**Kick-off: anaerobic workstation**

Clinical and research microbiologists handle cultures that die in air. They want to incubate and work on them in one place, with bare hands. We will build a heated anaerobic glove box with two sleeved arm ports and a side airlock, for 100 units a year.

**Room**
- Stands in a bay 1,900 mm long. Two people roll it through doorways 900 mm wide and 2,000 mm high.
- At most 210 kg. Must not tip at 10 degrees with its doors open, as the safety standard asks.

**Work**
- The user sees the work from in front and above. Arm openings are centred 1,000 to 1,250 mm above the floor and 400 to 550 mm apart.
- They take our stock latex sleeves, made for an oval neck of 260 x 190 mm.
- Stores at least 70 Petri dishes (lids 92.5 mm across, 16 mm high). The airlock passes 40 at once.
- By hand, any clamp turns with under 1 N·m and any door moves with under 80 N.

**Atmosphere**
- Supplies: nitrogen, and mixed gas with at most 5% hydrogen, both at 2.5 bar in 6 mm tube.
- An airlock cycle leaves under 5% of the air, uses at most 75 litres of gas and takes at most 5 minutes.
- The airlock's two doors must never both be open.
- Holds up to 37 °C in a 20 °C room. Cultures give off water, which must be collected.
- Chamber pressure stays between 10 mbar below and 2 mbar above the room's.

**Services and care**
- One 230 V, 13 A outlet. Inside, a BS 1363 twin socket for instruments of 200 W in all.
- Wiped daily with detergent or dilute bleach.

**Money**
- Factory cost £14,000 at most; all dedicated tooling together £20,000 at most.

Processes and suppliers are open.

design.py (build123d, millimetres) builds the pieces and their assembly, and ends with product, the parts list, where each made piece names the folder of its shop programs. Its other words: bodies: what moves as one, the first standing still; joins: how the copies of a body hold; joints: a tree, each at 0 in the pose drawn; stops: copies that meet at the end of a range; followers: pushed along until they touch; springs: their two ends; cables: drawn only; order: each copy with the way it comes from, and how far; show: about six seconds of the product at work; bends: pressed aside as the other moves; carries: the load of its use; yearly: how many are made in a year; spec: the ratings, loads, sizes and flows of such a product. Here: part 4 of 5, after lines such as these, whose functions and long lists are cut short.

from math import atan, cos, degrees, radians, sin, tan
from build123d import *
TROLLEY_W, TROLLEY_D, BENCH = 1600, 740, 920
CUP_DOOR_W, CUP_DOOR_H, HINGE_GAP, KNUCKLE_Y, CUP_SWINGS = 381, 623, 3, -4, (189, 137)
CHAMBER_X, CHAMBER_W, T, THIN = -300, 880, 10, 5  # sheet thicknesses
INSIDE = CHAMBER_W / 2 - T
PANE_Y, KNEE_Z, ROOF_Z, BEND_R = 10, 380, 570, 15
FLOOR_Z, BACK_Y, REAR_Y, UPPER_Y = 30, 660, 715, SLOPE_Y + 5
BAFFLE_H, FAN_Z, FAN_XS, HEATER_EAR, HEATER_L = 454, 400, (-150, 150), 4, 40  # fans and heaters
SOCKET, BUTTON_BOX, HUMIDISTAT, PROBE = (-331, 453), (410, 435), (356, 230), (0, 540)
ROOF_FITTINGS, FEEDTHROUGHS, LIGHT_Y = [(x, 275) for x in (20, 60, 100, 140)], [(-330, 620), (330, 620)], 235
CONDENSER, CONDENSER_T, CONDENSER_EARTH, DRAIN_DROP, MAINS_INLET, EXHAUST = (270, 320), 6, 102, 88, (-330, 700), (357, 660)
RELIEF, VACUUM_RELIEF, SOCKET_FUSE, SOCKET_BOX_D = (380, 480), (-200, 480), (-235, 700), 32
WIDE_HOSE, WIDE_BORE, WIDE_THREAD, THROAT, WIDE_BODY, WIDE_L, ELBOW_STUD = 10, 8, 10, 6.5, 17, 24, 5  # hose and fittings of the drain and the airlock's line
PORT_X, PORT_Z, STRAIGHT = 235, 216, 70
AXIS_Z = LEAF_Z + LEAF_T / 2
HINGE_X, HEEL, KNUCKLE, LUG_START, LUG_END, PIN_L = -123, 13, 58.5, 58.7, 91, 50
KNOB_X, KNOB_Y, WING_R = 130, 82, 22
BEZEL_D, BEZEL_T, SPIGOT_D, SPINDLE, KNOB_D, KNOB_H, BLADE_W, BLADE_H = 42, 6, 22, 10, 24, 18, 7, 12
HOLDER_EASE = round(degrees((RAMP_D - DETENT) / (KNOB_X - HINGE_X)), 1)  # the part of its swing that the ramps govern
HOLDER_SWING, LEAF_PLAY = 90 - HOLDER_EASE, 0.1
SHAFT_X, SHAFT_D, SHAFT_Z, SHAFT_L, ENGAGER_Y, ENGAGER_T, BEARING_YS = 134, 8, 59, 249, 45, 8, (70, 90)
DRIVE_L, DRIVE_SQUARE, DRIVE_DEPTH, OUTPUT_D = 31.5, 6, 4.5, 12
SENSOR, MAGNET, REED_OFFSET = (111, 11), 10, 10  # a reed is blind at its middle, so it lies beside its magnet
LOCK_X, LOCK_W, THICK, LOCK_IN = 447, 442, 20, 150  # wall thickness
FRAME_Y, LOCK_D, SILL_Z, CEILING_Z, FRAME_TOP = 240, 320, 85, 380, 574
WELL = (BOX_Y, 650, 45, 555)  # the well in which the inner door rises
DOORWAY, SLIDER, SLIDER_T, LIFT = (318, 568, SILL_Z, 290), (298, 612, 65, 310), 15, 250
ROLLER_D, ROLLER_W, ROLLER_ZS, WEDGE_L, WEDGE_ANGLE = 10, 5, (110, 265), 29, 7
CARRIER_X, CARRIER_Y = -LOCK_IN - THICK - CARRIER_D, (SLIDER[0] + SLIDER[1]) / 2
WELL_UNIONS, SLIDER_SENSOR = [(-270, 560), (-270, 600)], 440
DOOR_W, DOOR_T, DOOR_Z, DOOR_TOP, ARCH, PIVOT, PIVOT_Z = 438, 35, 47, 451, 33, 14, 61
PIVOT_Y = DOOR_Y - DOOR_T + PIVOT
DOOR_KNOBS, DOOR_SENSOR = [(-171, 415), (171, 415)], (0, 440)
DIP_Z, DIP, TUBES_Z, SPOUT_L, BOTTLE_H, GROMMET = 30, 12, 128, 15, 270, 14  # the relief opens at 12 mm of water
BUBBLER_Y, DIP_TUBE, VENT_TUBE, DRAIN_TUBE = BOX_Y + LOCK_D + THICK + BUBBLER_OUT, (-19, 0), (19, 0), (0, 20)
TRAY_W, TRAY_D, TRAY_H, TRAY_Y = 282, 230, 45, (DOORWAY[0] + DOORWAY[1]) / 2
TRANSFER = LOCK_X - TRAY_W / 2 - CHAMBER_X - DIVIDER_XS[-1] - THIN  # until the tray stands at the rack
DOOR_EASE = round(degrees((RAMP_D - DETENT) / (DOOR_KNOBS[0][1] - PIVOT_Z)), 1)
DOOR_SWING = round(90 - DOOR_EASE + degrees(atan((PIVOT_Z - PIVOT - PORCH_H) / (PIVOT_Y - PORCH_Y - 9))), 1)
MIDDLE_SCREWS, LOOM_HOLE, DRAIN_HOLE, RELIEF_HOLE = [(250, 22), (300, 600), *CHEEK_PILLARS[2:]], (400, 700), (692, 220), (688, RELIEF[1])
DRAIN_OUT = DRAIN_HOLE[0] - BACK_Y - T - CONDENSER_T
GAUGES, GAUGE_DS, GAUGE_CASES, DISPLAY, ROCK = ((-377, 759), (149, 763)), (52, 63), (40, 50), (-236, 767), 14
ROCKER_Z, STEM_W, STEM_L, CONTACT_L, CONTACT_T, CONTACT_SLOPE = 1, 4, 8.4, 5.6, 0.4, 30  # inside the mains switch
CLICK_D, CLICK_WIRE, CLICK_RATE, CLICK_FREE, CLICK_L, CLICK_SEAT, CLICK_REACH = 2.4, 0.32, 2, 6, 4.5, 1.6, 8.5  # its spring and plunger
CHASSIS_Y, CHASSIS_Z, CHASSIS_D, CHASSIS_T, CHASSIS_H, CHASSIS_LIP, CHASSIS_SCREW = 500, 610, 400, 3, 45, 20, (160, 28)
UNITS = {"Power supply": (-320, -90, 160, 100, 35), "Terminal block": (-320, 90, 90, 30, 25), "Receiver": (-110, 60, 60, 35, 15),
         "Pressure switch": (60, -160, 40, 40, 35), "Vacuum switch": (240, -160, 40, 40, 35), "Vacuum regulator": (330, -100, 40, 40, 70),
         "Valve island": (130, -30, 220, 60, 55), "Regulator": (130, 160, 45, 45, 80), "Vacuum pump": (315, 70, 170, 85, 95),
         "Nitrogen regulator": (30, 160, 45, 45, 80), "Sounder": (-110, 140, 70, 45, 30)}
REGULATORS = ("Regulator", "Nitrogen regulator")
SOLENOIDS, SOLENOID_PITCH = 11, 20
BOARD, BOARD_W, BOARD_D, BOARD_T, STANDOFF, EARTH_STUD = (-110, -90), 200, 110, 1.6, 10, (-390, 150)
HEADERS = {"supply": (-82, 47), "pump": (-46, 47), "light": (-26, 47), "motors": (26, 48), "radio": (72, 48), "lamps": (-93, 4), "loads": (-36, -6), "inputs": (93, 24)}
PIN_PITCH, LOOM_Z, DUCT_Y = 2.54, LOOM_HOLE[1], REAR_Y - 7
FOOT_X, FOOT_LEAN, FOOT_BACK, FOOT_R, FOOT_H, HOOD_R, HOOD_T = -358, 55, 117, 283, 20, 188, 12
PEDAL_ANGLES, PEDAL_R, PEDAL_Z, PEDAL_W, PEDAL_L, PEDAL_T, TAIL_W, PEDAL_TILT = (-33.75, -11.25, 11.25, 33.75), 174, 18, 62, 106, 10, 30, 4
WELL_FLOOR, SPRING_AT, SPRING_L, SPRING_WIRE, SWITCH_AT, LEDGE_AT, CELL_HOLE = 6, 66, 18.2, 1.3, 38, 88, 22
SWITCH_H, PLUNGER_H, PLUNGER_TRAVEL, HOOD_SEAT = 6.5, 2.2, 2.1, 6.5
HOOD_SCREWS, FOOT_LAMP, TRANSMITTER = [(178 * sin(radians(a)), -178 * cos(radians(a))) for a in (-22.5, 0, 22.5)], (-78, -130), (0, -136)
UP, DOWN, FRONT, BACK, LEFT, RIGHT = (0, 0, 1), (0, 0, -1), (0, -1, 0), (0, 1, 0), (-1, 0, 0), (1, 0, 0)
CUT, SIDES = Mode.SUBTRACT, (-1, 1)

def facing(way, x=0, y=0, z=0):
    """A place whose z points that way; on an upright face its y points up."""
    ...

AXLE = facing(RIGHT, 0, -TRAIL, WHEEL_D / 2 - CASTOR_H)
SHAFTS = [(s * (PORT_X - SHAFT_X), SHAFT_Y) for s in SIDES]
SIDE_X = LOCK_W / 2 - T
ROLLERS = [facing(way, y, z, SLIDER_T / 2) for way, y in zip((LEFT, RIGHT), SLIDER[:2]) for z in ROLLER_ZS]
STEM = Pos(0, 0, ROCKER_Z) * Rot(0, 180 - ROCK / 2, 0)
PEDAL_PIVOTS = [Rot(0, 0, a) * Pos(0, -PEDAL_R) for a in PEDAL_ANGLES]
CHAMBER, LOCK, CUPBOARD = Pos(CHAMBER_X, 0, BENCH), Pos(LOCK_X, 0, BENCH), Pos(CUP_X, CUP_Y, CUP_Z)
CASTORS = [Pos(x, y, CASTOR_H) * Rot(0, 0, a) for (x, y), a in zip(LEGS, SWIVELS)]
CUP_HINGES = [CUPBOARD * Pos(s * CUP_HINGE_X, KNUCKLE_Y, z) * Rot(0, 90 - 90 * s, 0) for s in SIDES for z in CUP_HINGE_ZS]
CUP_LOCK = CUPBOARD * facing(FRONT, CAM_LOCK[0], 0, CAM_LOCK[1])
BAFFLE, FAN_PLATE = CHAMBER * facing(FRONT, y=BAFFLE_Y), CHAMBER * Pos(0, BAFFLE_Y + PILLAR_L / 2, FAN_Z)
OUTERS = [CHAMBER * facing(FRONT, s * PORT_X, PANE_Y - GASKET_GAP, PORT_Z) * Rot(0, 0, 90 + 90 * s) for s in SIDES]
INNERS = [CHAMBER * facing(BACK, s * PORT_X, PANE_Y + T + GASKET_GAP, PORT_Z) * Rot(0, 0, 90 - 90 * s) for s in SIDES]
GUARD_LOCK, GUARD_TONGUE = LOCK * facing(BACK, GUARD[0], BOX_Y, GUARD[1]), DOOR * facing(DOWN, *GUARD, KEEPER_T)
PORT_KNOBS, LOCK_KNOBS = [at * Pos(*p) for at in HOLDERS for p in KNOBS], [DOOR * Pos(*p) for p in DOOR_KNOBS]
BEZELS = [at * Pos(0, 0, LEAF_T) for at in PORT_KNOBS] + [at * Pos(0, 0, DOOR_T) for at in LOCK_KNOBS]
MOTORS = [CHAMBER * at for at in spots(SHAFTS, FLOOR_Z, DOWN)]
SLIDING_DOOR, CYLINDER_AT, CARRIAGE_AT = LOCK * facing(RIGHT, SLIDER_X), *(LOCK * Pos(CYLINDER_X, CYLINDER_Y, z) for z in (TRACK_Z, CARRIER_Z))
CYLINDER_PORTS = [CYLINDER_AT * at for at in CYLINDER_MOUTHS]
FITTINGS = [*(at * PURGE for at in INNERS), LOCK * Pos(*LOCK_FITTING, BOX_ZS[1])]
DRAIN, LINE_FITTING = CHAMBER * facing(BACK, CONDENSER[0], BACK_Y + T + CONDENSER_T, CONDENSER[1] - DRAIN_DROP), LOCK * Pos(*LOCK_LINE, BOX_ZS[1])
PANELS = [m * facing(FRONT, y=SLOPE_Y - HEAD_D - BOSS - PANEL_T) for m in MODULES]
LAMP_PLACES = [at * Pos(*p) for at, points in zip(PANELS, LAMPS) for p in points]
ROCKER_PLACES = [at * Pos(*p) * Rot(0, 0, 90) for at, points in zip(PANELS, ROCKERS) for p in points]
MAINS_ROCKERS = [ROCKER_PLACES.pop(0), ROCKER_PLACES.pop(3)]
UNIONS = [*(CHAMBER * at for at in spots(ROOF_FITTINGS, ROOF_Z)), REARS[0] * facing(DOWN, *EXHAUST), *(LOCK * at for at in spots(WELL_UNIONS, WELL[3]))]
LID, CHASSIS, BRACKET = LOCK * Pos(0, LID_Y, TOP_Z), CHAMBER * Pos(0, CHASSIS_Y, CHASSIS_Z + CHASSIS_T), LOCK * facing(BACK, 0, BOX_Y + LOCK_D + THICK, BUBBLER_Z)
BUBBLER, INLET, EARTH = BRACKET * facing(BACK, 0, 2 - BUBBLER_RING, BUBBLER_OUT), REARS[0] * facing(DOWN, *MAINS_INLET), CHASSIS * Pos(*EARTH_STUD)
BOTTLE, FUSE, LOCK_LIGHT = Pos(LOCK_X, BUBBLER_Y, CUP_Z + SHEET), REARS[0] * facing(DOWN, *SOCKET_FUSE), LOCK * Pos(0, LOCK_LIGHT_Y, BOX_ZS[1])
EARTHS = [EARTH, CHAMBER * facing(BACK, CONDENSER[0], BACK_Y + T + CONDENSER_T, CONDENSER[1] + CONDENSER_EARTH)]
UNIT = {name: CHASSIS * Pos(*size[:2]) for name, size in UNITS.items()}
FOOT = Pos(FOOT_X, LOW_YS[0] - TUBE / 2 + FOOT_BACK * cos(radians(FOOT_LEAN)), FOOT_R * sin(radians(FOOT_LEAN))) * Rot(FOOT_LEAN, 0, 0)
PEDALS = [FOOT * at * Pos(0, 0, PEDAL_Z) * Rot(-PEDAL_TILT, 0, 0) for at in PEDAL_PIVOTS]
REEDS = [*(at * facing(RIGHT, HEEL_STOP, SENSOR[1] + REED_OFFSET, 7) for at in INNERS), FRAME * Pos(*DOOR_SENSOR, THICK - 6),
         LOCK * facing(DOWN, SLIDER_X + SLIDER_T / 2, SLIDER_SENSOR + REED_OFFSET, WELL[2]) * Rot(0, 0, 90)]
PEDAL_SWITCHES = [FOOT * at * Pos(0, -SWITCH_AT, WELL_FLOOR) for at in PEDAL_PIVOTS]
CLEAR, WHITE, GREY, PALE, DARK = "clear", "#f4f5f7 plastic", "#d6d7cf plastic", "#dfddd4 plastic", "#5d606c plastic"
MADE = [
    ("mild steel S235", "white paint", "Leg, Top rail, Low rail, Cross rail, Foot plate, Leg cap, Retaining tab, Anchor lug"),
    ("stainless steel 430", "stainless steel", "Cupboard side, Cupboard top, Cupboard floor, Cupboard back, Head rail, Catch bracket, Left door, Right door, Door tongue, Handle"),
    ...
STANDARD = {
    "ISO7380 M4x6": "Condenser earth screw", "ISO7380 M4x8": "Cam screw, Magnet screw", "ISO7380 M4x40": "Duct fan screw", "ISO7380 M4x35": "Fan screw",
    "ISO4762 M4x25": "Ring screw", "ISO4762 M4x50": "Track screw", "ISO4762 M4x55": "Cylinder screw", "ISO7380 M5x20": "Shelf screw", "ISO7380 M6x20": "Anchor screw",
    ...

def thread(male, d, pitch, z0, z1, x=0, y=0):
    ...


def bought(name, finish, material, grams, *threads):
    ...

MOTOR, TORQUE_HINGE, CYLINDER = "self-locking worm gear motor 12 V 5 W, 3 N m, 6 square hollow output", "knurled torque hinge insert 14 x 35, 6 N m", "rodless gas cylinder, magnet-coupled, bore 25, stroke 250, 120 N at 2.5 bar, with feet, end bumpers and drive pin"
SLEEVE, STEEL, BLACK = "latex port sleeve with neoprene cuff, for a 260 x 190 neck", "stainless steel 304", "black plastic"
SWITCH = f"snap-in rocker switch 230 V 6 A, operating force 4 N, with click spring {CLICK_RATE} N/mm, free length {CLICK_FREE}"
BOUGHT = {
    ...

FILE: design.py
    "Hinge barrel": bought(TORQUE_HINGE, "zinc steel", "zinc", 22), "Hinge shaft": bought(TORQUE_HINGE, "stainless steel", STEEL, 20),
    "Bubbler": bought("bubbler bottle 350 ml with 13 bore dip tube and one-way valve, drain tube, vent and overflow standpipe", WHITE, "HDPE", 200),
    **{f"{name} lamp": bought(f"snap-in panel lamp 10, 12 V 0.2 W, {name.lower()}", f"{colour} plastic", "PC", 5) for name, colour in (("Green", "#2c6a40"), ("Amber", "#8a7424"), ("Red", "#8c1c1c"))},
    "Battery lamp": bought("snap-in panel lamp 10, 3 V 0.01 W", WHITE, "PC", 5),
    "Mains switch": bought(SWITCH, BLACK, "PA6 V0", 5), "Mains rocker": bought(SWITCH, "#17694a plastic", "PC", 1),
    "Rocker plunger": bought(SWITCH, WHITE, "PA6 V0", 0.02), "Contact blade": bought(SWITCH, "brass", "brass C260", 0.1),
    "Rocker spring": bought(SWITCH, "stainless steel", "spring steel", 0.04),
    **{f"{name} {part}": bought(unit, finish, "ABS", grams) for name, unit, rim in (("Pressure", "snap-in pressure gauge 40 with 52 bezel, 0 to 250 Pa", "#a4a6aa"), ("Vacuum", "snap-in vacuum gauge 50 with 63 bezel, -1 to 0 bar", "#33353a"))
       for part, finish, grams in (("gauge", f"{rim} plastic", 90), ("dial", WHITE, 5))},

    "Temperature controller": bought("snap-in temperature controller 1/32 DIN with display and alarm contact, 230 V 3 W", "#39464a plastic", "PC V0", 120),
    "Power supply": bought("enclosed power supply 230 V to 12 V 150 W", "aluminium", "aluminium 5052-H32", 600), "Terminal block": bought("covered terminal block 230 V 10 A", WHITE, "PA6 V0", 60),
    "Receiver": bought("4-channel radio receiver 12 V 0.3 W", BLACK, "ABS", 30), "Transmitter": bought("4-channel radio transmitter with its 3 V coin cell", BLACK, "ABS", 15),
    "Pressure switch": bought("pressure switch 12 V, 20 to 200 Pa", BLACK, "PA6", 60), "Vacuum switch": bought("two-point vacuum switch 12 V, -1 to 0 bar", BLACK, "PA6", 60),
    # Mixed gas to the chamber; vacuum and nitrogen for each sleeve; vacuum, nitrogen and mixed gas for the airlock; airlock to chamber; the cylinder up and down
    "Valve island": bought("valve island, six 2/2 valves throttled to 25 L/min, three piloted 2/2 valves of 4 bore for the airlock with its gases throttled to 75 L/min, "
                           "and one 5/3 closed-centre valve, 11 solenoids 12 V 2 W, 6 and 10 mm push-in", "#2a3f66 plastic", "PA6-GF30", 1150),
    # The board holds the sounder's input up while all is well, so an alarm and a mains failure both set it off
    "Sounder": bought("power-failure sounder 12 V 0.1 W, 85 dB, with its own 9 V battery and mute input", BLACK, "ABS", 110),
    "Vacuum regulator": bought("vacuum regulator for the sleeves, set to -0.05 bar, 6 mm push-in", "aluminium", "aluminium A380", 140),
    **dict.fromkeys(REGULATORS, bought("gas filter regulator 0 to 4 bar, set to 2.5, with 12 V low-pressure switch, 6 mm push-in", "aluminium", "aluminium A380", 260)),
    "Vacuum pump": bought("diaphragm vacuum pump 12 V 65 W, 45 L/min, with hydrophobic membrane filter on its intake", "#303236 plastic", "aluminium A380", 2300),
    "Standoff": bought("hexagon standoff M3 x 10", "brass", "brass C360", 2, thread(True, 3, 0.5, 0, -5), thread(False, 3, 0.5, STANDOFF, 3)),
    "Earth lug": bought("ring terminal M4", "chrome", "copper", 1), "Earth lock washer": bought("serrated lock washer DIN 6798 M4", "stainless steel", STEEL, 0.2),
    "Mains inlet": bought("IEC C14 inlet with 5 A fuse, 230 V", BLACK, "PA6 V0", 25),
}
PIECES = {name: {"folder": name.lower().replace(" ", "_"), "material": material, "finish": finish} for material, finish, names in MADE for name in names.split(", ")}
PIECES |= {f"{name} pedal": {"folder": "pedal", "material": "ABS", "finish": f"{colour} plastic"} for name, colour in (("Blue", "#9fb0f5"), ("Grey", "#e4e4e8"))}
PIECES |= {name: {"bought": size, **({"finish": "stainless steel", "material": STEEL} if size[:3] in ("ISO", "DIN") else {})} for size, names in STANDARD.items() for name in names.split(", ")} | BOUGHT


def c(*pieces):
    """Copies by name: "Leg 1-4" is four, "Leg 2" the second, "Pane" the only one."""
    names = []
    for piece in pieces:
        name, _, numbers = piece.rpartition(" ") if piece[-1].isdigit() else (piece, "", "1")
        names += [f"{name}-{n}" for n in range(int(numbers.split("-")[0]), int(numbers.split("-")[-1]) + 1)]
    return names


def pair(piece, k):
    return f"{piece} {2 * k - 1}-{2 * k}"


def join(kind, first, *others):
    return [[a, b, kind] for a in c(first) for b in c(*others)]


def matched(kind, firsts, others):
    """Joins equal shares of the others to each of the firsts."""
    a, b = c(*firsts.split(", ")), c(*others.split(", "))
    return [[a[k * len(a) // len(b)], name, kind] for k, name in enumerate(b)]


def point(at, *p):
    return [round(v, 3) for v in (at * Pos(*p or (0, 0, 0))).position]


def way_of(at, way):
    return [round(v, 6) for v in (at * Pos(*way)).position - at.position]


def hinge(name, on, at, axis, **more):
    return {"name": name, "type": "hinge", "on": on, "moves": name, "at": point(at), "axis": way_of(at, axis), **more}


def on_seal(leaf, pivot, axis, diagonal, ease, out):
    """The seal keeps the cross pins on their ramps. Under the first knob the leaf tilts about the other, within its hinges' play; the last knob eases it out."""
    return [hinge(f"{leaf} tilt", "frame", pivot, Vector(diagonal).normalized(), range=[-LEAF_PLAY, out]), hinge(f"{leaf} ease", f"{leaf} tilt", pivot, axis, range=[-LEAF_PLAY, ease])]


def stop(joint, at, *between):
    return {"joint": joint, "at": at, "between": c(*between)}


def put(way, travel, *pieces):
    return {"put": [name for p in pieces for name in ([p] if p[0] == "@" else c(p))], "from": way, "travel": travel}


def by_path(moves, *pieces):
    return {"put": put(UP, 0, *pieces)["put"], "path": moves}


def inside(first, second, *pieces):
    """Goes in through the opening in the left wall."""
    return by_path([first, second, (-TROLLEY_W, 0, 0)], *pieces)


def group(name, first, *steps):
    return {"group": name, "steps": [{"put": c(first)}, *steps]}


PORTS, KNOB_NAMES = (1, 2), ["Port knob 1", "Port knob 2", "Port knob 3", "Port knob 4", "Door knob 1", "Door knob 2"]
PEDAL_NAMES, KNOB_PARENTS = ["Blue pedal 1", "Grey pedal 1", "Grey pedal 2", "Blue pedal 2"], ["holder 1"] * 2 + ["holder 2"] * 2 + ["outer door"] * 2
PANEL_PARTS = (["Green lamp 1-3", "Red lamp 1", "Amber lamp 1-3", "Rocker switch 1-3", "Temperature controller"],
               ["Green lamp 4", "Red lamp 2-3", "Amber lamp 4-9", "Rocker switch 4-8"])
# Each leaf that two knobs clamp, with its seal and the face that this presses on
LEAVES = {"holder 1": ("Port seal 1", "Outer ring 1"), "holder 2": ("Port seal 2", "Outer ring 2"), "outer door": ("Door seal", "Window glass")}
SWITCH_PARTS = ("Mains switch", "Mains rocker", "Rocker spring", "Rocker plunger", "Contact blade")
BODIES = {
    "frame": [],
    **{f"holder {k}": c(f"Sleeve holder {k}", f"Port seal {k}", f"Sleeve {k}", f"Cuff {k}", pair("Sleeve ring", k), pair("Bezel", k)) for k in PORTS},
    **{f"holder {k} {move}": c(f"Thrust washer {2 * k - n}") for k in PORTS for n, move in enumerate(("ease", "tilt"))},
    "outer door ease": c("Hinge shaft 1"), "outer door tilt": c("Hinge shaft 2"),
    **{f"port door {k}": c(f"Door frame {k}", f"Port seal {k + 2}", f"Door dish {k}", f"Door shelf {k}", f"Magnet {k}", f"Petri dish {k}") for k in PORTS},
    **{f"latch {k}": c(f"Latch shaft {k}", pair("Engager", k), pair("Engager pin", k), f"Spring coupling {k}", f"Drive shaft {k}", f"Motor shaft {k}") for k in PORTS},
    **{f"knob {k}": c(name, f"Knob clip {k}", f"Cross pin {k}") for k, name in enumerate(KNOB_NAMES, 1)},
    "outer door": c("Outer door", "Window glass", "Hinge barrel 1-2", "Bezel 5-6", "Interlock magnet", "Guard tongue", "Tongue screw 1-2"),
    "lift": c("Door carrier", "Carriage"), "wedge": c("Sliding door", "Door roller 1-4", "Magnet 3"), "tray": c("Tray"),
    "left door": c("Left door", "Door tongue", "Handle 1", "Door hinge leaf 1-2"), "right door": c("Right door", "Handle 2", "Door hinge leaf 3-4", "Lock body", "Lock nut"),
    "key": c("Lock plug", "Lock cam", "Cam washer", "Cam screw"),
    "footswitch": c("Footswitch body", "Footswitch hood", "Hood screw 1-3", "Pedal spring 1-4", "Pedal switch 1-4", "Transmitter", "Battery lamp", "Cell plug", "Rubber foot 1-6"),
    **{f"pedal {k}": c(name, f"Pedal pin {k}") for k, name in enumerate(PEDAL_NAMES, 1)},
    **{f"{body} {k}": c(f"{piece} {k}") for body, piece in (("plunger", "Switch plunger"), ("swivel", "Castor fork"), ("wheel", "Castor wheel")) for k in range(1, 5)},
    **{f"rocker {k}": c(f"Mains rocker {k}", f"Rocker spring {k}") for k in PORTS}, **{f"click {k}": c(f"Rocker plunger {k}") for k in PORTS},
}
JOINS = [
    # Trolley: MIG fillets. Cupboard: TIG and spot welds
    *matched("weld", "Leg 1-4", "Foot plate 1-4"), *matched("weld", "Leg 1-4", "Leg cap 1-4"), *join("weld", "Leg 1-2", "Cross rail 1-2"), *join("weld", "Leg 3-4", "Cross rail 3-4"),
    *join("weld", "Top rail 1", "Leg 1", "Leg 3", "Retaining tab 1-2"), *join("weld", "Top rail 2", "Leg 2", "Leg 4"),
    *join("weld", "Top rail 1-2", "Cross rail 5-8"), *matched("weld", "Cross rail 5, Cross rail 8", "Anchor lug 1-4"),
    *join("weld", "Head rail", "Catch bracket"), *join("snap", "Cupboard top", "Grommet"), *join("rests", "Condensate bottle", "Cupboard floor"),
    *join("weld", "Low rail 1", "Cross rail 1", "Cross rail 3"), *join("weld", "Low rail 2", "Leg 2", "Leg 4"), *join("crimp", "Low rail 1", "Cupboard nut 1", "Cupboard nut 3"), *join("crimp", "Low rail 2", "Cupboard nut 2", "Cupboard nut 4"),
    *join("weld", "Cupboard side 1-2", "Cupboard floor", "Cupboard back", "Cupboard top", "Head rail"), *join("weld", "Cupboard back", "Cupboard floor"), *join("weld", "Left door", "Door tongue"),
    *matched("weld", "Cupboard side 1-2", "Fixed hinge leaf 1-4"), *matched("weld", "Left door, Right door", "Door hinge leaf 1-4"), *matched("weld", "Left door, Right door", "Handle 1-2"),
    # Chamber: acrylic cement; airlock: PVC cement; condenser, glass, seals and magnets: silicone
    *join("glue", "Floor", "Left wall", "Right wall", "Back", "Pane", "Bearer 1-4", "Duct stop 1-2", "Sachet rib 1-2"), *join("glue", "Pane", "Left wall", "Right wall", "Back", "Apron", "Humidistat", "Light"),
    *join("glue", "Back", "Left wall", "Right wall", "Pillar 1-4", "Drain dam", "Condenser"), *join("glue", "Top bearer", "Left wall", "Right wall"), *join("glue", "Left wall", "Pillar 5-8"), *join("glue", "Right side plate", "Pillar 9-12"),
    *join("glue", "Baffle", "Fan plate", "Button box"), *join("glue", "Shelf", "Shelf back", "Gusset 1-2"), *join("glue", "Shelf back", "Gusset 1-2"),
    *join("glue", "Deck 4", "Divider 1-3"), *join("glue", "Deck 5", "Divider 4-5"), *join("glue", "Deck 6", "Divider 6", "Deck runner 1-2"),
    *(j for k in range(6) for j in join("rests", f"Deck {k + 1}", f"Bearer {k % 3 + 1}-{k % 3 + 2}")),
    *join("rests", "Scrubber sachet", "Sachet rib 1-2"), *join("rests", "Catalyst sachet", "Sachet rib 1-2"), *join("press", "Floor", "Shaft seal 1-2"),
    *(j for k, name in enumerate(("Left wall", "Right wall", "Left side plate", "Right side plate"), 5) for j in join("rests", name, "Top rail 1-2", f"Cross rail {k}")),
    *join("glue", "Doorway wall", "Lock floor", "Lock roof", "Lock back", "Front frame", "Well side 1-2", "Well end", "Well roof", "Doorway seal"), *join("glue", "Well side 1-2", "Well end", "Well roof", "Left side plate"),
    *(j for name in ("Lock floor", "Lock roof", "Lock wall") for j in join("glue", name, "Lock back", "Front frame")), *join("glue", "Lock wall", "Lock floor", "Lock roof"), *join("glue", "Lock roof", "Airlock light"),
    *join("glue", "Front frame", "Left side plate", "Right side plate", "Fascia", "Door seal", "Reed switch 3"), *join("glue", "Right side plate", "Lock back", "Porch"), *join("glue", "Left side plate", "Porch"),
    *join("glue", "Outer door", "Window glass", "Interlock magnet"), *join("glue", "Sliding door", "Magnet 3"), *join("glue", "Well end", "Reed switch 4", "Well runner 1-2"),
    *join("press", "Outer door", "Hinge barrel 1-2"), *join("rests", "Bubbler", "Bubbler bracket"),
    # Ports
    *matched("glue", "Sleeve holder 1-2, Door frame 1-2", "Port seal 1-4"), *matched("glue", "Door frame 1-2", "Door dish 1-2"), *matched("glue", "Door dish 1-2", "Door shelf 1-2"),
    *matched("glue", "Door frame 1-2", "Magnet 1-2"), *matched("glue", "Inner ring 1-2", "Reed switch 1-2"), *matched("rests", "Petri dish 1-2", "Door shelf 1-2"),
    *matched("press", "Outer ring 1-2, Inner ring 1-2", "Hinge pin 1-8"), *matched("glue", "Sleeve holder 1-2, Outer door", "Bezel 1-6"), *matched("press", "Port knob 1-4, Door knob 1-2", "Cross pin 1-6"),
    *matched("press", "Latch shaft 1-2", "Engager pin 1-4"), *matched("press", "Engager 1-4", "Engager pin 1-4"),
    *matched("clamp", "Spring coupling 1-2", "Latch shaft 1-2"), *matched("clamp", "Spring coupling 1-2", "Drive shaft 1-2"),
    # Covers and footswitch
    *matched("glue", "Chamber header, Airlock header", "Header bracket 1-4"), *matched("glue", "Chamber header, Airlock header", "Chamber panel, Airlock panel"), *join("glue", "Airlock top", "Lid pillar 1-4"),
    *join("snap", "Chamber panel", *PANEL_PARTS[0], "Pressure gauge", "Mains switch 1"), *join("snap", "Airlock panel", *PANEL_PARTS[1], "Vacuum gauge", "Mains switch 2"), *join("snap", "Footswitch hood", "Battery lamp"),
    *matched("press", ", ".join(PEDAL_NAMES), "Pedal pin 1-4"), *join("glue", "Footswitch body", "Pedal switch 1-4", "Transmitter", "Rubber foot 1-6"),
    *join("press", "Footswitch body", "Cell plug"), *join("snap", "Chamber rear", "Socket fuse"),
]
JOINTS = [
    *(hinge(f"knob {k}", on, at, DOWN, range=[0, 90], holds_by=c(f"Cross pin {k}", f"Keeper {k}"), **({"after": {f"knob {k + 1}": 90}} if k % 2 else {}))
      for k, (on, at) in enumerate(zip(KNOB_PARENTS, PORT_KNOBS + LOCK_KNOBS), 1)),
    *(j for k, at in zip(PORTS, OUTERS) for j in on_seal(f"holder {k}", at * Pos(HINGE_X, 0, AXIS_Z), FRONT, (KNOB_X - HINGE_X, -KNOB_Y, 0), HOLDER_EASE, LEAF_PLAY)),
    *on_seal("outer door", LOCK * Pos(-LOCK_W / 2, PIVOT_Y, PIVOT_Z), RIGHT, (-LOCK_W / 2 - DOOR_KNOBS[0][0], 0, PIVOT_Z - DOOR_KNOBS[0][1]), DOOR_EASE, 0),
    *(hinge(f"holder {k}", f"holder {k} ease", at * Pos(HINGE_X, 0, AXIS_Z), FRONT, range=[0, HOLDER_SWING], after={f"knob {2 * k - 1}": 90, f"knob {2 * k}": 90}, holds_by="hand") for k, at in zip(PORTS, OUTERS)),
    *(hinge(f"latch {k}", "frame", at * Pos(SHAFT_X, 0, AXIS_Z), BACK, range=[0, 90], holds_by=c(f"Gear motor {k}", f"Motor shaft {k}")) for k, at in zip(PORTS, INNERS)),
    *(hinge(f"port door {k}", "frame", at * Pos(HINGE_X, 0, AXIS_Z), FRONT, range=[0, 90], after={f"latch {k}": 90}, holds_by="hand") for k, at in zip(PORTS, INNERS)),
    # Both hinges together (12 N m) hold the door to about 70 degrees, and it sinks gently from there; under vacuum it also slides 1.5 in its brackets
    hinge("outer door", "outer door ease", LOCK * Pos(0, PIVOT_Y, PIVOT_Z), RIGHT, range=[0, DOOR_SWING], after={"knob 5": 90, "knob 6": 90}, holds_by=c("Hinge barrel 1", "Hinge shaft 1")),
    # Nitrogen at 2.5 bar drives the inner door at 50 mm/s while a button is held, and the closed valve traps it to hold the door
    # The reed trips as the door lands; the board then keeps the valve open for 1 s, button or no, and takes the door as shut only after it is so wedged
    # Only then does the board free the outer door's lock, and it raises the inner door only while that lock holds its tongue
    {"name": "lift", "type": "slide", "on": "frame", "moves": "lift", "at": point(CARRIAGE_AT), "axis": UP, "range": [0, LIFT], "holds_by": "load"},
    # Wedging takes 80 N at most, and friction then keeps the door sealed without gas; under vacuum it moves 1.5 further
    {"name": "wedge", "type": "slide", "on": "lift", "moves": "wedge", "at": point(SLIDING_DOOR * ROLLERS[0]), "axis": way_of(Rot(0, WEDGE_ANGLE, 0), DOWN), "range": [0, WEDGE_L]},
    # The tray lies loose on the floor; besides sliding into the chamber it pulls straight out over the open outer door
    {"name": "tray", "type": "slide", "on": "frame", "moves": "tray", "at": point(LOCK, 0, TRAY_Y, SILL_Z), "axis": LEFT, "range": [0, TRANSFER], "loose": True, "after": {"lift": LIFT}},
    hinge("left door", "frame", CUP_HINGES[0], UP, range=[0, CUP_SWINGS[0]], after={"right door": 90}, holds_by="hand"),
    hinge("right door", "frame", CUP_HINGES[2], UP, range=[0, CUP_SWINGS[1]], holds_by="hand"),
    hinge("key", "right door", CUP_LOCK, UP, range=[0, 90], holds_by=c("Lock body", "Lock plug")),
    # The wireless footswitch is parked leaning on the low rail, and is laid flat for use
    {"name": "footswitch", "type": "slide", "on": "frame", "moves": "footswitch", "at": point(FOOT, 0, -FOOT_R, 0), "axis": FRONT, "range": [0, 600], "loose": True},
    *(hinge(f"pedal {k}", "footswitch", at, RIGHT, range=[0, PEDAL_TILT]) for k, at in enumerate(PEDALS, 1)),
    *({"name": f"plunger {k}", "type": "slide", "on": "footswitch", "moves": f"plunger {k}", "at": point(at), "axis": way_of(at, DOWN), "range": [0, PLUNGER_TRAVEL]} for k, at in enumerate(PEDAL_SWITCHES, 1)),
    # Swivel and wheel run free until the brake is trodden on; its pedal is one with the fork
    *(hinge(f"swivel {k}", "frame", at, UP, holds_by=c(f"Castor stem {k}", f"Castor fork {k}")) for k, at in enumerate(CASTORS, 1)),
    *(hinge(f"wheel {k}", f"swivel {k}", at * AXLE, UP, holds_by=c(f"Castor fork {k}", f"Castor wheel {k}")) for k, at in enumerate(CASTORS, 1)),
    *(hinge(f"rocker {k}", "frame", at * Pos(0, 0, ROCKER_Z), BACK, range=[0, ROCK], holds_by=c(f"Mains switch {k}", f"Mains rocker {k}")) for k, at in zip(PORTS, MAINS_ROCKERS)),
    *({"name": f"click {k}", "type": "slide", "on": f"rocker {k}", "moves": f"click {k}", "at": point(at * STEM, 0, 0, CLICK_REACH), "axis": way_of(at * STEM, DOWN), "range": [-0.2, 0.6]}
      for k, at in zip(PORTS, MAINS_ROCKERS)),
]
STOPS = [
    *(stop(f"knob {k}", at, f"Cross pin {k}", seat) for k, seat in enumerate(["Outer ring 1"] * 2 + ["Outer ring 2"] * 2 + ["Front frame"] * 2, 1) for at in (0, 90)),
    *(s for k in PORTS for s in (stop(f"holder {k}", HOLDER_SWING, f"Sleeve holder {k}", f"Outer ring {k}"), stop(f"port door {k}", 90, f"Door frame {k}", f"Inner ring {k}"),
                                 stop(f"latch {k}", 0, f"Engager {2 * k}", f"Door frame {k}"), stop(f"latch {k}", 90, f"Engager {2 * k}", f"Inner ring {k}"))),
    stop("outer door", DOOR_SWING, "Outer door", "Porch"), *(stop("lift", at, "Carriage", "Cylinder tube") for at in (0, LIFT)), stop("wedge", WEDGE_L, "Door roller 1", "Door carrier"),
    stop("left door", 0, "Left door", "Door magnet 1"), stop("right door", 0, "Right door", "Door magnet 2"),
    *(stop(f"pedal {k}", at, name, seat) for k, name in enumerate(PEDAL_NAMES, 1) for at, seat in ((0, "Footswitch hood"), (PEDAL_TILT, "Footswitch body"))),
    *(stop(f"rocker {k}", at, f"Mains rocker {k}", f"Mains switch {k}") for k in PORTS for at in (0, ROCK)),
]
ACROSS, FOOT_UP = (0, 300, 20), way_of(FOOT, UP)
ORDER = [
    # Coating, annealing, and laying leads and hoses come between these steps
    # Trolley
    {"put": c("Leg 1")}, put(BACK, 50, "Cross rail 1-2"), put(BACK, 50, "Leg 2"), put(RIGHT, 50, "Top rail 1-2", "Low rail 1-2"),
    group("right end", "Leg 3", put(BACK, 50, "Cross rail 3-4"), put(BACK, 50, "Leg 4")), put(RIGHT, 50, "@right end"),
    put(UP, 50, "Cross rail 5-8"), put(UP, 20, "Leg cap 1-4", "Anchor lug 1-4"), put(DOWN, 20, "Foot plate 1-4"), put(FRONT, 20, "Retaining tab 1-2"),
    *(put(DOWN, 30, f"Castor stem {k}", f"Castor fork {k}", f"Castor wheel {k}") for k in range(1, 5)),
    # Cupboard
    group("cupboard", "Cupboard floor", put(BACK, 30, "Cupboard back"), put(LEFT, 60, "Cupboard side 1"), put(RIGHT, 60, "Cupboard side 2"),
          group("head rail", "Head rail", put(BACK, 30, "Catch bracket")), put(FRONT, 40, "@head rail"), put(UP, 40, "Cupboard top"), put(UP, 20, "Grommet")),
    put(UP, 30, "Cupboard nut 1-4"), put(FRONT, 800, "@cupboard"), *(by_path([(0, 0, 80), (-40 * s, 0, 0), (0, -800, 0)], pair("Cupboard bolt", k)) for k, s in zip(PORTS, SIDES)),
    *(step for k, door in zip(PORTS, ("Left door", "Right door")) for step in (
        group(door, door, put(FRONT, 30, f"Handle {k}"), *(put((LEFT, RIGHT)[k - 1], 20, f"Fixed hinge leaf {n}", f"Door hinge leaf {n}") for n in (2 * k - 1, 2 * k)),
              *[put(FRONT, 40, "Lock body", "Lock plug"), *(put(BACK, 40, p) for p in ("Lock nut", "Lock cam", "Cam washer", "Cam screw"))] * (k - 1),
              *[put(BACK, 30, "Door tongue")] * (2 - k)),
        put(FRONT, 40, f"Door magnet {k}"), by_path([(0, 30, 0), (0, 0, -40), (0, -120, 0)], f"Magnet screw {k}"))),
    by_path([(0, 0, 30), (0, -800, 0)], "Condensate bottle"), put(FRONT, 60, "@Left door"), put(FRONT, 60, "@Right door"),
    # Chamber shell, then the ports
    group("chamber", "Floor", put(UP, 30, "Bearer 1-4", "Sachet rib 1-2"), put(UP, 30, "Duct stop 1-2"), put(BACK, 30, "Back"), put(BACK, 40, "Relief elbow", "Vacuum relief"),
          put(FRONT, 700, "Pillar 1-4", "Relief nut 1-2"), put(LEFT, 30, "Left wall"), put(RIGHT, 30, "Right wall"), put(FRONT, 700, "Pane"),
          put(LEFT, 30, "Pillar 5-8"), put(DOWN, 50, "Shaft seal 1-2"), *(put(BACK, 60, name) for name in ("Condenser", "Drain elbow", "Earth lock washer 2", "Earth lug 2", "Condenser earth screw")),
          put(UP, 330, "Bulkhead union 1-4", "Feedthrough 1-2", "Light"),
          inside((0, 0, -60), (0, 150, 0), "Humidistat", "Union nut 1-4"), inside((0, 0, -80), (0, -150, 0), "Feedthrough nut 1-2"), inside((0, -40, 0), (0, -150, 0), "Drain dam"),
          put(UP, 60, "Top bearer"), put(FRONT, 30, "Apron"), put(FRONT, 30, "Port gasket 1-2"),
          *(step for k in PORTS for step in (
              group(f"outer ring {k}", f"Outer ring {k}", put(FRONT, 30, pair("Keeper", k)), put(FRONT, 30, f"Keeper screw {4 * k - 3}-{4 * k}")), put(FRONT, 30, f"@outer ring {k}"))),
          inside((0, 20, 0), ACROSS, "Port gasket 3-4"),
          *(step for k, way in zip(PORTS, (RIGHT, LEFT)) for step in (
              group(f"inner ring {k}", f"Inner ring {k}", put(way, 40, f"Fitting {k}", f"Reed switch {k}")), inside((0, 20, 0), ACROSS, f"@inner ring {k}"))),
          inside((0, 60, 0), ACROSS, "Ring screw 1-20"),
          *(step for k in PORTS for step in (
              group(f"port door {k}", f"Door frame {k}", put(BACK, 20, f"Door dish {k}"), put(FRONT, 120, f"Door shelf {k}"), put(FRONT, 60, f"Port seal {k + 2}", f"Magnet {k}")),
              inside((0, 70, 0), ACROSS, f"@port door {k}"))),
          inside((0, 0, 55), (0, 350, 0), "Hinge pin 6", "Hinge pin 7"), by_path([(0, 0, -55), (0, 350, 20), (-TROLLEY_W, 0, 0)], "Hinge pin 5", "Hinge pin 8"),
          inside((0, 60, 0), (0, 300, 40), "Engager 1-4", "Spring coupling 1-2"), put(DOWN, 330, "Latch shaft 1-2"), inside((0, 80, 0), ACROSS, "Engager pin 1-4"),
          put(DOWN, 70, "Drive shaft 1-2")),
    put(UP, 40, "@chamber"), put(FRONT, 150, "Petri dish 1-2"),
    *(by_path([(0, 0, -DRIVE_DEPTH - 0.3), (0, 60, 0), (0, 0, -150), (0, -300, 0)], f"Gear motor {k}", f"Motor shaft {k}") for k in PORTS), by_path([(0, 0, -150), (0, -300, 0)], "Motor screw 1-4"),
    *(step for k in PORTS for step in (group(f"holder {k}", f"Sleeve holder {k}", put(BACK, 20, f"Port seal {k}")), put(FRONT, 40, f"@holder {k}"))),
    put(FRONT, 40, "Thrust washer 1-4"), put(UP, 60, "Hinge pin 1", "Hinge pin 4"), by_path([(0, 0, -55), (0, -60, 0)], "Hinge pin 2-3"),
    # Airlock
    group("airlock", "Lock floor", put(LEFT, 30, "Doorway wall"), put(UP, 330, "Lock wall"), put(UP, 200, "Lock roof"), put(BACK, 60, "Lock back"), put(LEFT, 30, "Well end", "Well roof"), put(LEFT, 150, "Well side 1-2"),
          put(FRONT, 30, "Front frame"), put(LEFT, 110, "Left side plate"), put(RIGHT, 30, "Right side plate"), put(RIGHT, 30, "Pillar 9-12"),
          put(LEFT, 160, "Doorway seal"), group("slider", "Sliding door", put(DOWN, 20, "Magnet 3"), put(FRONT, 20, "Door roller 1-2"), put(BACK, 20, "Door roller 3-4"), put(LEFT, 40, "Door carrier")),
          put(LEFT, 160, "@slider"), put(DOWN, 60, "Reed switch 4"),
          put(LEFT, 160, "Track 1-2"), put(LEFT, 160, "Track screw 1-6"), put(LEFT, 160, "Cylinder tube", "Carriage"),
          put(LEFT, 160, "Cylinder screw 1-4", "Cylinder fitting 1-2", "Well runner 1-2"), put(UP, 320, "Bulkhead union 6-7"), by_path([(0, 0, -20), (-100, 0, 0)], "Union nut 6-7"),
          put(UP, 460, "Fitting 3", "Line fitting", "Airlock relief", "Airlock light"), by_path([(0, 0, -40), (0, -500, 0)], "Relief nut 3"),
          put(BACK, 120, "Bubbler bracket"), put(BACK, 130, "Bubbler screw 1-2"), put(UP, 680, "Bubbler"),
          put(BACK, 460, "Guard lock"), put(BACK, 460, "Guard lock screw 1-2"),
          put(FRONT, 260, "Keeper 5-6", "Door seal", "Reed switch 3", "Fascia"), put(FRONT, 260, "Keeper screw 9-12"), put(FRONT, 600, "Tray"), put(FRONT, 220, "Porch"),
          group("outer door", "Outer door", put(BACK, 30, "Window glass", "Interlock magnet"), put(BACK, 30, "Guard tongue"), put(BACK, 60, "Tongue screw 1-2"), *(put(way, 50, f"Hinge barrel {k}", f"Hinge shaft {k}") for k, way in zip(PORTS, (LEFT, RIGHT)))),
          put(FRONT, 260, "@outer door"),
          *(step for k, way in zip(PORTS, (LEFT, RIGHT)) for step in (
              put(way, 120, f"Hinge bracket {k}"), put(way, 120, pair("Hinge screw", k)), *(by_path([(-20 * way[0], 0, 0), (0, 0, -40)], pair(p, k)) for p in ("Hinge washer", "Hinge nut"))))),
    *(by_path([(120, 0, 0), (0, 0, 40), (700, 0, 0)], name) for name in ("Middle cheek", "Cheek screw 1-4", "Module gasket 2", "@airlock")),
    *(put(way, 160, pair(name, k)) for k, way in zip(PORTS, (LEFT, RIGHT)) for name in ("Anchor washer", "Anchor screw")),
    inside((-40, 0, 0), (0, 100, 0), "Module screw 1-4"), inside((-40, 0, 0), (0, -150, 0), "Module screw 5-8"),
    *(step for k, (name, at) in enumerate(zip(KNOB_NAMES, BEZELS), 1) for step in (
        group(f"knob {k}", name, put(BACK, 70, f"Bezel {k}"), put(way_of(at, LEFT), 30, f"Knob clip {k}"), put(UP, 40, f"Cross pin {k}")),
        {**put(FRONT, 300, f"@knob {k}"), "turn": {"at": point(at), "axis": BACK, "angle": 90}})),
    # Furniture, through the left opening
    group("baffle", "Baffle", put(BACK, 20, "Fan plate"), put(UP, 150, "Duct fan 1-2"), *(put(BACK, 100, f"Heater frame {k}", f"Heater element {k}") for k in PORTS),
          put(DOWN, 380, "Duct fan screw 1-4"), put(UP, 150, "Duct fan nut 1-4"), put(FRONT, 40, "Twin socket", "Button box"), put(BACK, 100, "Socket box"), put(FRONT, 40, "Socket screw 1-2")),
    inside((0, -120, 0), (0, 0, 13), "@baffle"), inside((0, -60, 0), (0, -60, 0), "Pillar screw 1-2"),
    group("shelf", "Shelf", put(DOWN, 40, "Shelf back"), put(DOWN, 120, "Gusset 1-2")), inside((0, -5, 0), (0, -10, 0), "@shelf"), inside((0, -60, 0), (0, 0, -100), "Shelf screw 1-2"),
    inside((0, 0, 40), (0, 180, 0), "Scrubber sachet", "Catalyst sachet"), inside((0, 0, 15), (0, 180, 0), "Deck 1-3"),
    *(step for k, parts in ((6, ("Divider 6", "Deck runner 1-2")), (5, ("Divider 4-5",)), (4, ("Divider 1-3",))) for step in (
        group(f"rack {k}", f"Deck {k}", put(UP, 20, *parts)), inside((0, 0, 15), (0, -35, 0), f"@rack {k}"))),
    put(UP, 330, "Temperature probe"), inside((0, 0, -80), (0, -100, 0), "Probe nut"),
    *(put(LEFT, 100, name) for name in ("Module gasket 1", "Blanking plate", "Sealing washer 1-16", "Blanking screw 1-16")),
    # Chassis and covers
    group("chassis", "Chassis", put(UP, 60, *UNITS, "Standoff 1-6", "Earth lock washer"), put(UP, 110, "Unit screw 1-22", "Control board", "Earth lug"), put(UP, 110, "Board screw 1-6", "Earth screw"),
          put(DOWN, 20, "Unit nut 1-22", "Earth nut")),
    put(UP, 230, "@chassis"), by_path([(20, 0, 0), (0, 0, 220)], "Chassis screw 1-2"), by_path([(-20, 0, 0), (0, 0, 220)], "Chassis screw 3-4"),
    *(step for k, (name, gauge) in enumerate((("Chamber", "Pressure"), ("Airlock", "Vacuum"))) for step in (
        group(f"{name} header", f"{name} header", put(BACK, 150, pair("Header bracket", k + 1)), put(FRONT, 20, f"{name} panel"), put(FRONT, 110, *PANEL_PARTS[k]),
              put(FRONT, 50, f"{gauge} gauge", f"{gauge} dial"), put(FRONT, 30, *(f"{part} {k + 1}" for part in SWITCH_PARTS))),
        put(FRONT, 300, f"@{name} header"), by_path([(-20, 0, 0), (0, 0, 130)], pair("Header screw", 2 * k + 1)), by_path([(20, 0, 0), (0, 0, 130)], pair("Header screw", 2 * k + 2)))),
    put(LEFT, 100, "Left cheek"), put(LEFT, 40, "Pillar screw 3-6"), put(RIGHT, 140, "Right cheek"), put(RIGHT, 70, "Pillar screw 7-10"),
    group("rear", "Chamber rear", put(FRONT, 20, "Condenser fan"), put(BACK, 50, "Fan screw 1-4", "Mains inlet", "Socket fuse", "Bulkhead union 5"), put(BACK, 40, "Inlet screw 1-2"), put(FRONT, 40, "Inlet nut 1-2", "Union nut 5", "Fan nut 1-4")),
    put(BACK, 60, "@rear"), put(BACK, 40, "Airlock rear"), put(BACK, 50, "Rear screw 1-12"),
    put(UP, 260, "Chamber top", "Airlock top"), put(UP, 30, "Top screw 1-8", "Lid pillar 1-4"), put(UP, 40, "Lid"), put(UP, 40, "Lid screw 1-4"),
    *(put(FRONT, 80, f"Sleeve {k}", f"Cuff {k}") for k in PORTS), put(FRONT, 60, "Sleeve ring 1", "Sleeve ring 3"), put(FRONT, 60, "Sleeve ring 2", "Sleeve ring 4"),
    # Footswitch
    group("footswitch", "Footswitch body", put(FOOT_UP, 40, "Transmitter", "Pedal spring 1-4"), *(put(FOOT_UP, 40, f"Pedal switch {k}", f"Switch plunger {k}") for k in range(1, 5)),
          *(step for k, (name, at) in enumerate(zip(PEDAL_NAMES, PEDALS), 1) for step in (
              group(f"pedal {k}", name, put(way_of(at, RIGHT), 70, f"Pedal pin {k}")), put(FOOT_UP, 40, f"@pedal {k}"))),
          put(FOOT_UP, 40, "Footswitch hood"), put(FOOT_UP, 40, "Battery lamp"), put(way_of(FOOT, DOWN), 40, "Hood screw 1-3", "Cell plug", "Rubber foot 1-6")),
    put(FRONT, 300, "@footswitch"),
]


# ---- Leads and hoses
# Runs that share a path are tied in a loom, and hoses that share an end meet in a tee
def cable(d, finish, points, body="frame", x=0):
    """Runs straight from point to point, and turns within 6 of each."""
    points, through = [Vector(p) + Vector(x, 0, 0) for p in points], []
    for k, (a, b) in enumerate(zip(points, points[1:])):
        way = (b - a).normalized()
        turn = way * min(6, (b - a).length / 3)
        through += [[body, [round(v, 2) for v in p], [round(v, 3) for v in way]] for p in (a + turn * (k > 0), b - turn * (k < len(points) - 2))]
    return {"d": d, "finish": finish, "through": through}


def twin(points, d=1.2, colours=("grey", "white"), body="frame"):
    return [cable(d, f"{colour} plastic", points, body, s * PIN_PITCH / 2) for colour, s in zip(colours, SIDES)]


def via(*points):
    return [point(CHAMBER, *p) for p in points]


def into(at, z, run, x=0, y=0):
    """The last straight run to a terminal or fitting at z on the place's axis."""
    return [point(at, x, y, z + run), point(at, x, y, z)]


def down_to(name, x=0, y=0):
    return into(UNIT[name], UNITS[name][4], LOOM_Z + 25 - CHASSIS_Z - UNITS[name][4], x, y)


def from_board(header, k=0):
    x, y = HEADERS[header]
    return into(CHASSIS * Pos(*BOARD), STANDOFF + BOARD_T, LOOM_Z - CHASSIS_Z - STANDOFF, x, y - k * PIN_PITCH)[::-1]


def behind(x, z):
    """Down between the chassis and the rear cover."""
    return via((x, DUCT_Y, LOOM_Z + 25), (x, DUCT_Y, z))


def through_roof(k, x):
    return behind(x, ROOF_Z + 28) + via((*FEEDTHROUGHS[k], ROOF_Z + 28), (*FEEDTHROUGHS[k], ROOF_Z - 30))


def to_heater(x, drop=HEATER_L / 2):
    """Ends on the side away from the wet condenser."""
    y, z = BACK_Y - 5, FAN_Z - drop
    return through_roof(0, -280) + via((*FEEDTHROUGHS[0], z), (FEEDTHROUGHS[0][0] + 40, y, z), (x - 20, y, z)) + [point(FAN_PLATE, x - 20, 21, -drop)]


def to_panel(at, z):
    return LOOM * (at.position.X > LOCK_X - LOCK_W / 2) + into(at, z, -110)


def to_port(k, y):
    """Down behind the baffle, forward under the deck, and up behind the port's knobs."""
    x, duct, z = SIDES[k] * 127, FEEDTHROUGHS[1], FLOOR_Z + T + 4
    return via((*duct, z), (x, duct[1], z), (x, 100, z), (x / 2, 100, z)) + [point(INNERS[k], SHAFT_X + 14, v, 7) for v in (SIDES[k] * (z - PORT_Z), y)]


def port(name, way, x=0, y=0, z=14):
    """The last run of a hose to a unit's side."""
    length, width = UNITS[name][2:4]
    return into(UNIT[name] * facing(way, x + way[0] * length / 2, y + way[1] * width / 2, z), 0, 20)


def station(k):
    return (k - (SOLENOIDS - 1) / 2) * SOLENOID_PITCH


def valve(k):
    return port("Valve island", FRONT, station(k))[::-1] + [point(UNIT["Valve island"], station(k), -75, 60)]


LOOM, EARTH_RUN = via((INSIDE - 30, *LOOM_HOLE), (LOCK_X - CHAMBER_X - SIDE_X + 10, *LOOM_HOLE)), into(EARTH, 1.8, 60, 12)
CONTROLLER, MAINS, INSIDE_RUN = PANELS[0] * Pos(*DISPLAY), ("brown", "blue"), through_roof(1, FEEDTHROUGHS[1][0])
SOCKET_RUN, SWITCH_RUN = through_roof(0, -280) + into(BAFFLE * Pos(*SOCKET), THIN - 25, -24), [into(MAINS_ROCKERS[0], -17, -150, x) for x in (-2.5, 2.5)]
BEHIND_WELL = LOOM + [point(LOCK, CARRIER_X, WELL[1] + 15, z) for z in (LOOM_Z, 10)]

INPUTS = [*(to_panel(at, -17) for at in ROCKER_PLACES[:4] + ROCKER_PLACES[5:] + MAINS_ROCKERS[1:]), *(INSIDE_RUN + to_port(k, SENSOR[1] + REED_OFFSET) + [point(REEDS[k], 0, 0, 6)] for k in (0, 1)),
          LOOM + into(REEDS[2], 0, -60), BEHIND_WELL + into(REEDS[3], 6, 23), *(down_to("Vacuum switch", x) for x in (-8, 8)),
          *(INSIDE_RUN + into(BAFFLE * Pos(*BUTTON_BOX, THIN) * facing(BACK, x, 58, 13), 0, 50) for x in (-8, 8)), down_to("Pressure switch"),
          INSIDE_RUN + into(CHAMBER * facing(BACK, HUMIDISTAT[0], HUMIDISTAT[1] + 14, ROOF_Z - 25), 0, 40), *map(down_to, REGULATORS), into(CONTROLLER, -90, -60, 0, 7),
          LOOM + into(GUARD_LOCK, 50, 60, 8)]
LOADS = [*(down_to("Valve island", station(k)) for k in range(SOLENOIDS)), behind(CONDENSER[0], CONDENSER[1] + 60), down_to("Sounder", -15),
         *(INSIDE_RUN + into(FAN_PLATE * facing(RIGHT, x + 30, 0, THIN + 12), 0, 25) for x in FAN_XS), LOOM + into(GUARD_LOCK, 50, 60, -8)]
RUNS = {"supply": [down_to("Power supply", 70)], "pump": [down_to("Vacuum pump", 40)], "light": [into(CHAMBER * Pos(-200, LIGHT_Y, ROOF_Z), 12, 120)],
        "motors": [behind(x, FLOOR_Z - 13) + [point(at, 0, -68, 13)] for (x, _), at in zip(SHAFTS, MOTORS)], "radio": [down_to("Receiver", 10 * k) for k in (-1, 0, 1)],
        "lamps": [to_panel(at, -22) for at in LAMP_PLACES], "loads": LOADS, "inputs": INPUTS}
INTAKE = port("Vacuum pump", FRONT, 42, -16, 40)[::-1]
HOSES = [
    # Both gases and the sleeves' lesser vacuum to the valves; pump and cylinder exhaust out through the rear cover
    *(port(name, FRONT)[::-1] + port("Valve island", BACK, x) for name, x in zip(REGULATORS, (0, -80))), INTAKE + port("Vacuum regulator", BACK),
    port("Vacuum regulator", LEFT)[::-1] + port("Valve island", RIGHT, y=-15),
    *(start[::-1] + into(UNIONS[4], -30, -20) for start in (port("Vacuum pump", BACK, 42, z=40), [point(CHASSIS, 200, 130, 30), *port("Valve island", BACK, 70)])),
    # Chamber gas, and the balance line that ends each airlock cycle; a line for each sleeve, so that no air crosses from an open port; cylinder
    *(valve(k) + into(UNIONS[1], 8, 80) for k in (0, 8)), *(valve(1 + 2 * k) + into(UNIONS[2 + k], 8, 80) for k in (0, 1)),
    *(into(UNIONS[2 + k], -30, -12)[::-1] + via((*FEEDTHROUGHS[1], ROOF_Z - 42)) + to_port(k, 0) + [point(FITTINGS[k], 0, 0, 16)] for k in (0, 1)),
    *(valve(9 + k) + [LOOM[0], point(LOCK, WELL_UNIONS[k][0], *LOOM_HOLE)] + into(UNIONS[5 + k], 8, 80) for k in (0, 1)),
    *(into(UNIONS[5 + k], -30, -20)[::-1] + into(CYLINDER_PORTS[1 - k], 16, 18) for k in (0, 1)),
    # Switches and gauges
    *(into(UNIONS[0], 8, 80)[::-1] + end for end in (port("Pressure switch", FRONT, z=28), into(PANELS[0] * Pos(*GAUGES[0]), -30, -130))),
    *(into(FITTINGS[2], 16, 280)[::-1] + end for end in (LOOM[::-1] + port("Vacuum switch", RIGHT, z=28), into(PANELS[1] * Pos(*GAUGES[1]), -30, -130))),
]
WIDE_HOSES = [
    # Pump to the valves and on to the airlock; the drain, which nowhere rises on its way to the bubbler
    INTAKE + port("Valve island", RIGHT, y=15), valve(5) + LOOM + into(LINE_FITTING, WIDE_L, 272),
    into(DRAIN * facing(LEFT, z=DRAIN_OUT), WIDE_L, 20)[::-1] + via((INSIDE - 20, *DRAIN_HOLE), (LOCK_X - CHAMBER_X - SIDE_X + 10, *DRAIN_HOLE)) + into(BUBBLER, TUBES_Z, 18, *DRAIN_TUBE),
]
CABLES = [
    # Mains: fused inlet, switch, terminal block, then supply, controller with heaters, and the socket behind a fuse of its own
    cable(2.5, "brown plastic", into(INLET, -30, -30, -7)[::-1] + SWITCH_RUN[0]), cable(2.5, "brown plastic", SWITCH_RUN[1][::-1] + down_to("Terminal block", -20)),
    cable(2.5, "blue plastic", into(INLET, -30, -30, 7)[::-1] + down_to("Terminal block", 20)),
    *(cable(2.5, "green plastic", run) for run in (into(INLET, -30, -20, 0, 6)[::-1] + EARTH_RUN, EARTH_RUN[::-1] + SOCKET_RUN, EARTH_RUN[::-1] + down_to("Power supply", -55),
                                                  *(EARTH_RUN[::-1] + to_heater(x, 30) for x in FAN_XS),
                                                  EARTH_RUN[::-1] + behind(CONDENSER[0] - 12, CONDENSER[1] + CONDENSER_EARTH) + [point(EARTHS[1], 12, 0, 1.8)])),
    *(cable(2.5, f"{colour} plastic", down_to("Terminal block", 17 * s)[::-1] + run, x=3 * s) for colour, s in zip(MAINS, SIDES)
      for run in (down_to("Power supply", -70), into(CONTROLLER, -90, -60, -15), SOCKET_RUN if s > 0 else into(FUSE, -35, -30))),
    cable(2.5, "brown plastic", into(FUSE, -35, -15, 3)[::-1] + SOCKET_RUN, x=-3),
    *(core for x in FAN_XS for core in twin(into(CONTROLLER, -90, -60)[::-1] + to_heater(x), 2.5, MAINS)),
    *twin(into(CONTROLLER, -90, -60, 15)[::-1] + via((PROBE[0], 280, LOOM_Z), (PROBE[0], 280, ROOF_Z + 26)) + into(CHAMBER * Pos(*PROBE, ROOF_Z), 8, 18)),
    # 12 V from the board, and the footswitch's own 3 V
    *(core for header, runs in RUNS.items() for k, run in enumerate(runs) for core in twin(from_board(header, k) + run, 2.5 if header in ("supply", "pump") else 1.2)),
    *twin(from_board("light") + LOOM + into(LOCK_LIGHT, 12, 280)), *twin(down_to("Sounder", 15)[::-1] + to_panel(ROCKER_PLACES[4], -17)),
    *(core for at, a in zip(PEDAL_PIVOTS, PEDAL_ANGLES) for core in twin([point(FOOT * at, 0, y, WELL_FLOOR + 3) for y in (6.5 - SWITCH_AT, 12)]
                                                                         + [point(FOOT, SIDES[a > 0] * 25, TRANSMITTER[1] + 6, WELL_FLOOR + 3)], 1, body="footswitch")),
    *twin([point(FOOT, x, FOOT_LAMP[1], WELL_FLOOR + 4) for x in (FOOT_LAMP[0], -25)], 1, body="footswitch"),
    *(cable(6, "white plastic", hose) for hose in HOSES), *(cable(WIDE_HOSE, "white plastic", hose) for hose in WIDE_HOSES),
    # The chamber's relief to the bubbler, and the bubbler's overflow to the bottle in the cupboard
    cable(16, "white plastic", via((RELIEF[0] + 35, *RELIEF_HOLE), (LOCK_X - CHAMBER_X - SIDE_X + 60, *RELIEF_HOLE)) + into(BUBBLER, TUBES_Z, 150, *DIP_TUBE)),
    cable(10, "white plastic", [point(BUBBLER, 0, 0, -SPOUT_L), point(BOTTLE, 0, 0, BOTTLE_H)]),
]


# ---- What a user does
def act(name, joint, to, grip, at, by, *curve):
    return {"act": name, "joint": joint, "from": 0, "to": to, "grip": c(grip)[0], "at": at, "by": by, "curve": curve, "source": "worked"}


def blade(k, through):
    return point((PORT_KNOBS + LOCK_KNOBS)[k - 1], 0, 0, through + BEZEL_T + KNOB_H - BLADE_H / 2)


def knob_act(name, k, through, seal, torque):
    by = [c(f"Cross pin {k}", f"Keeper {k}"), c(*seal)]
    return act(name, f"knob {k}", 90, KNOB_NAMES[k - 1], blade(k, through), by, (0, 0), (1, 0.9 * torque), (12, torque), (18, torque // 8), (80, 10), (90, 10))
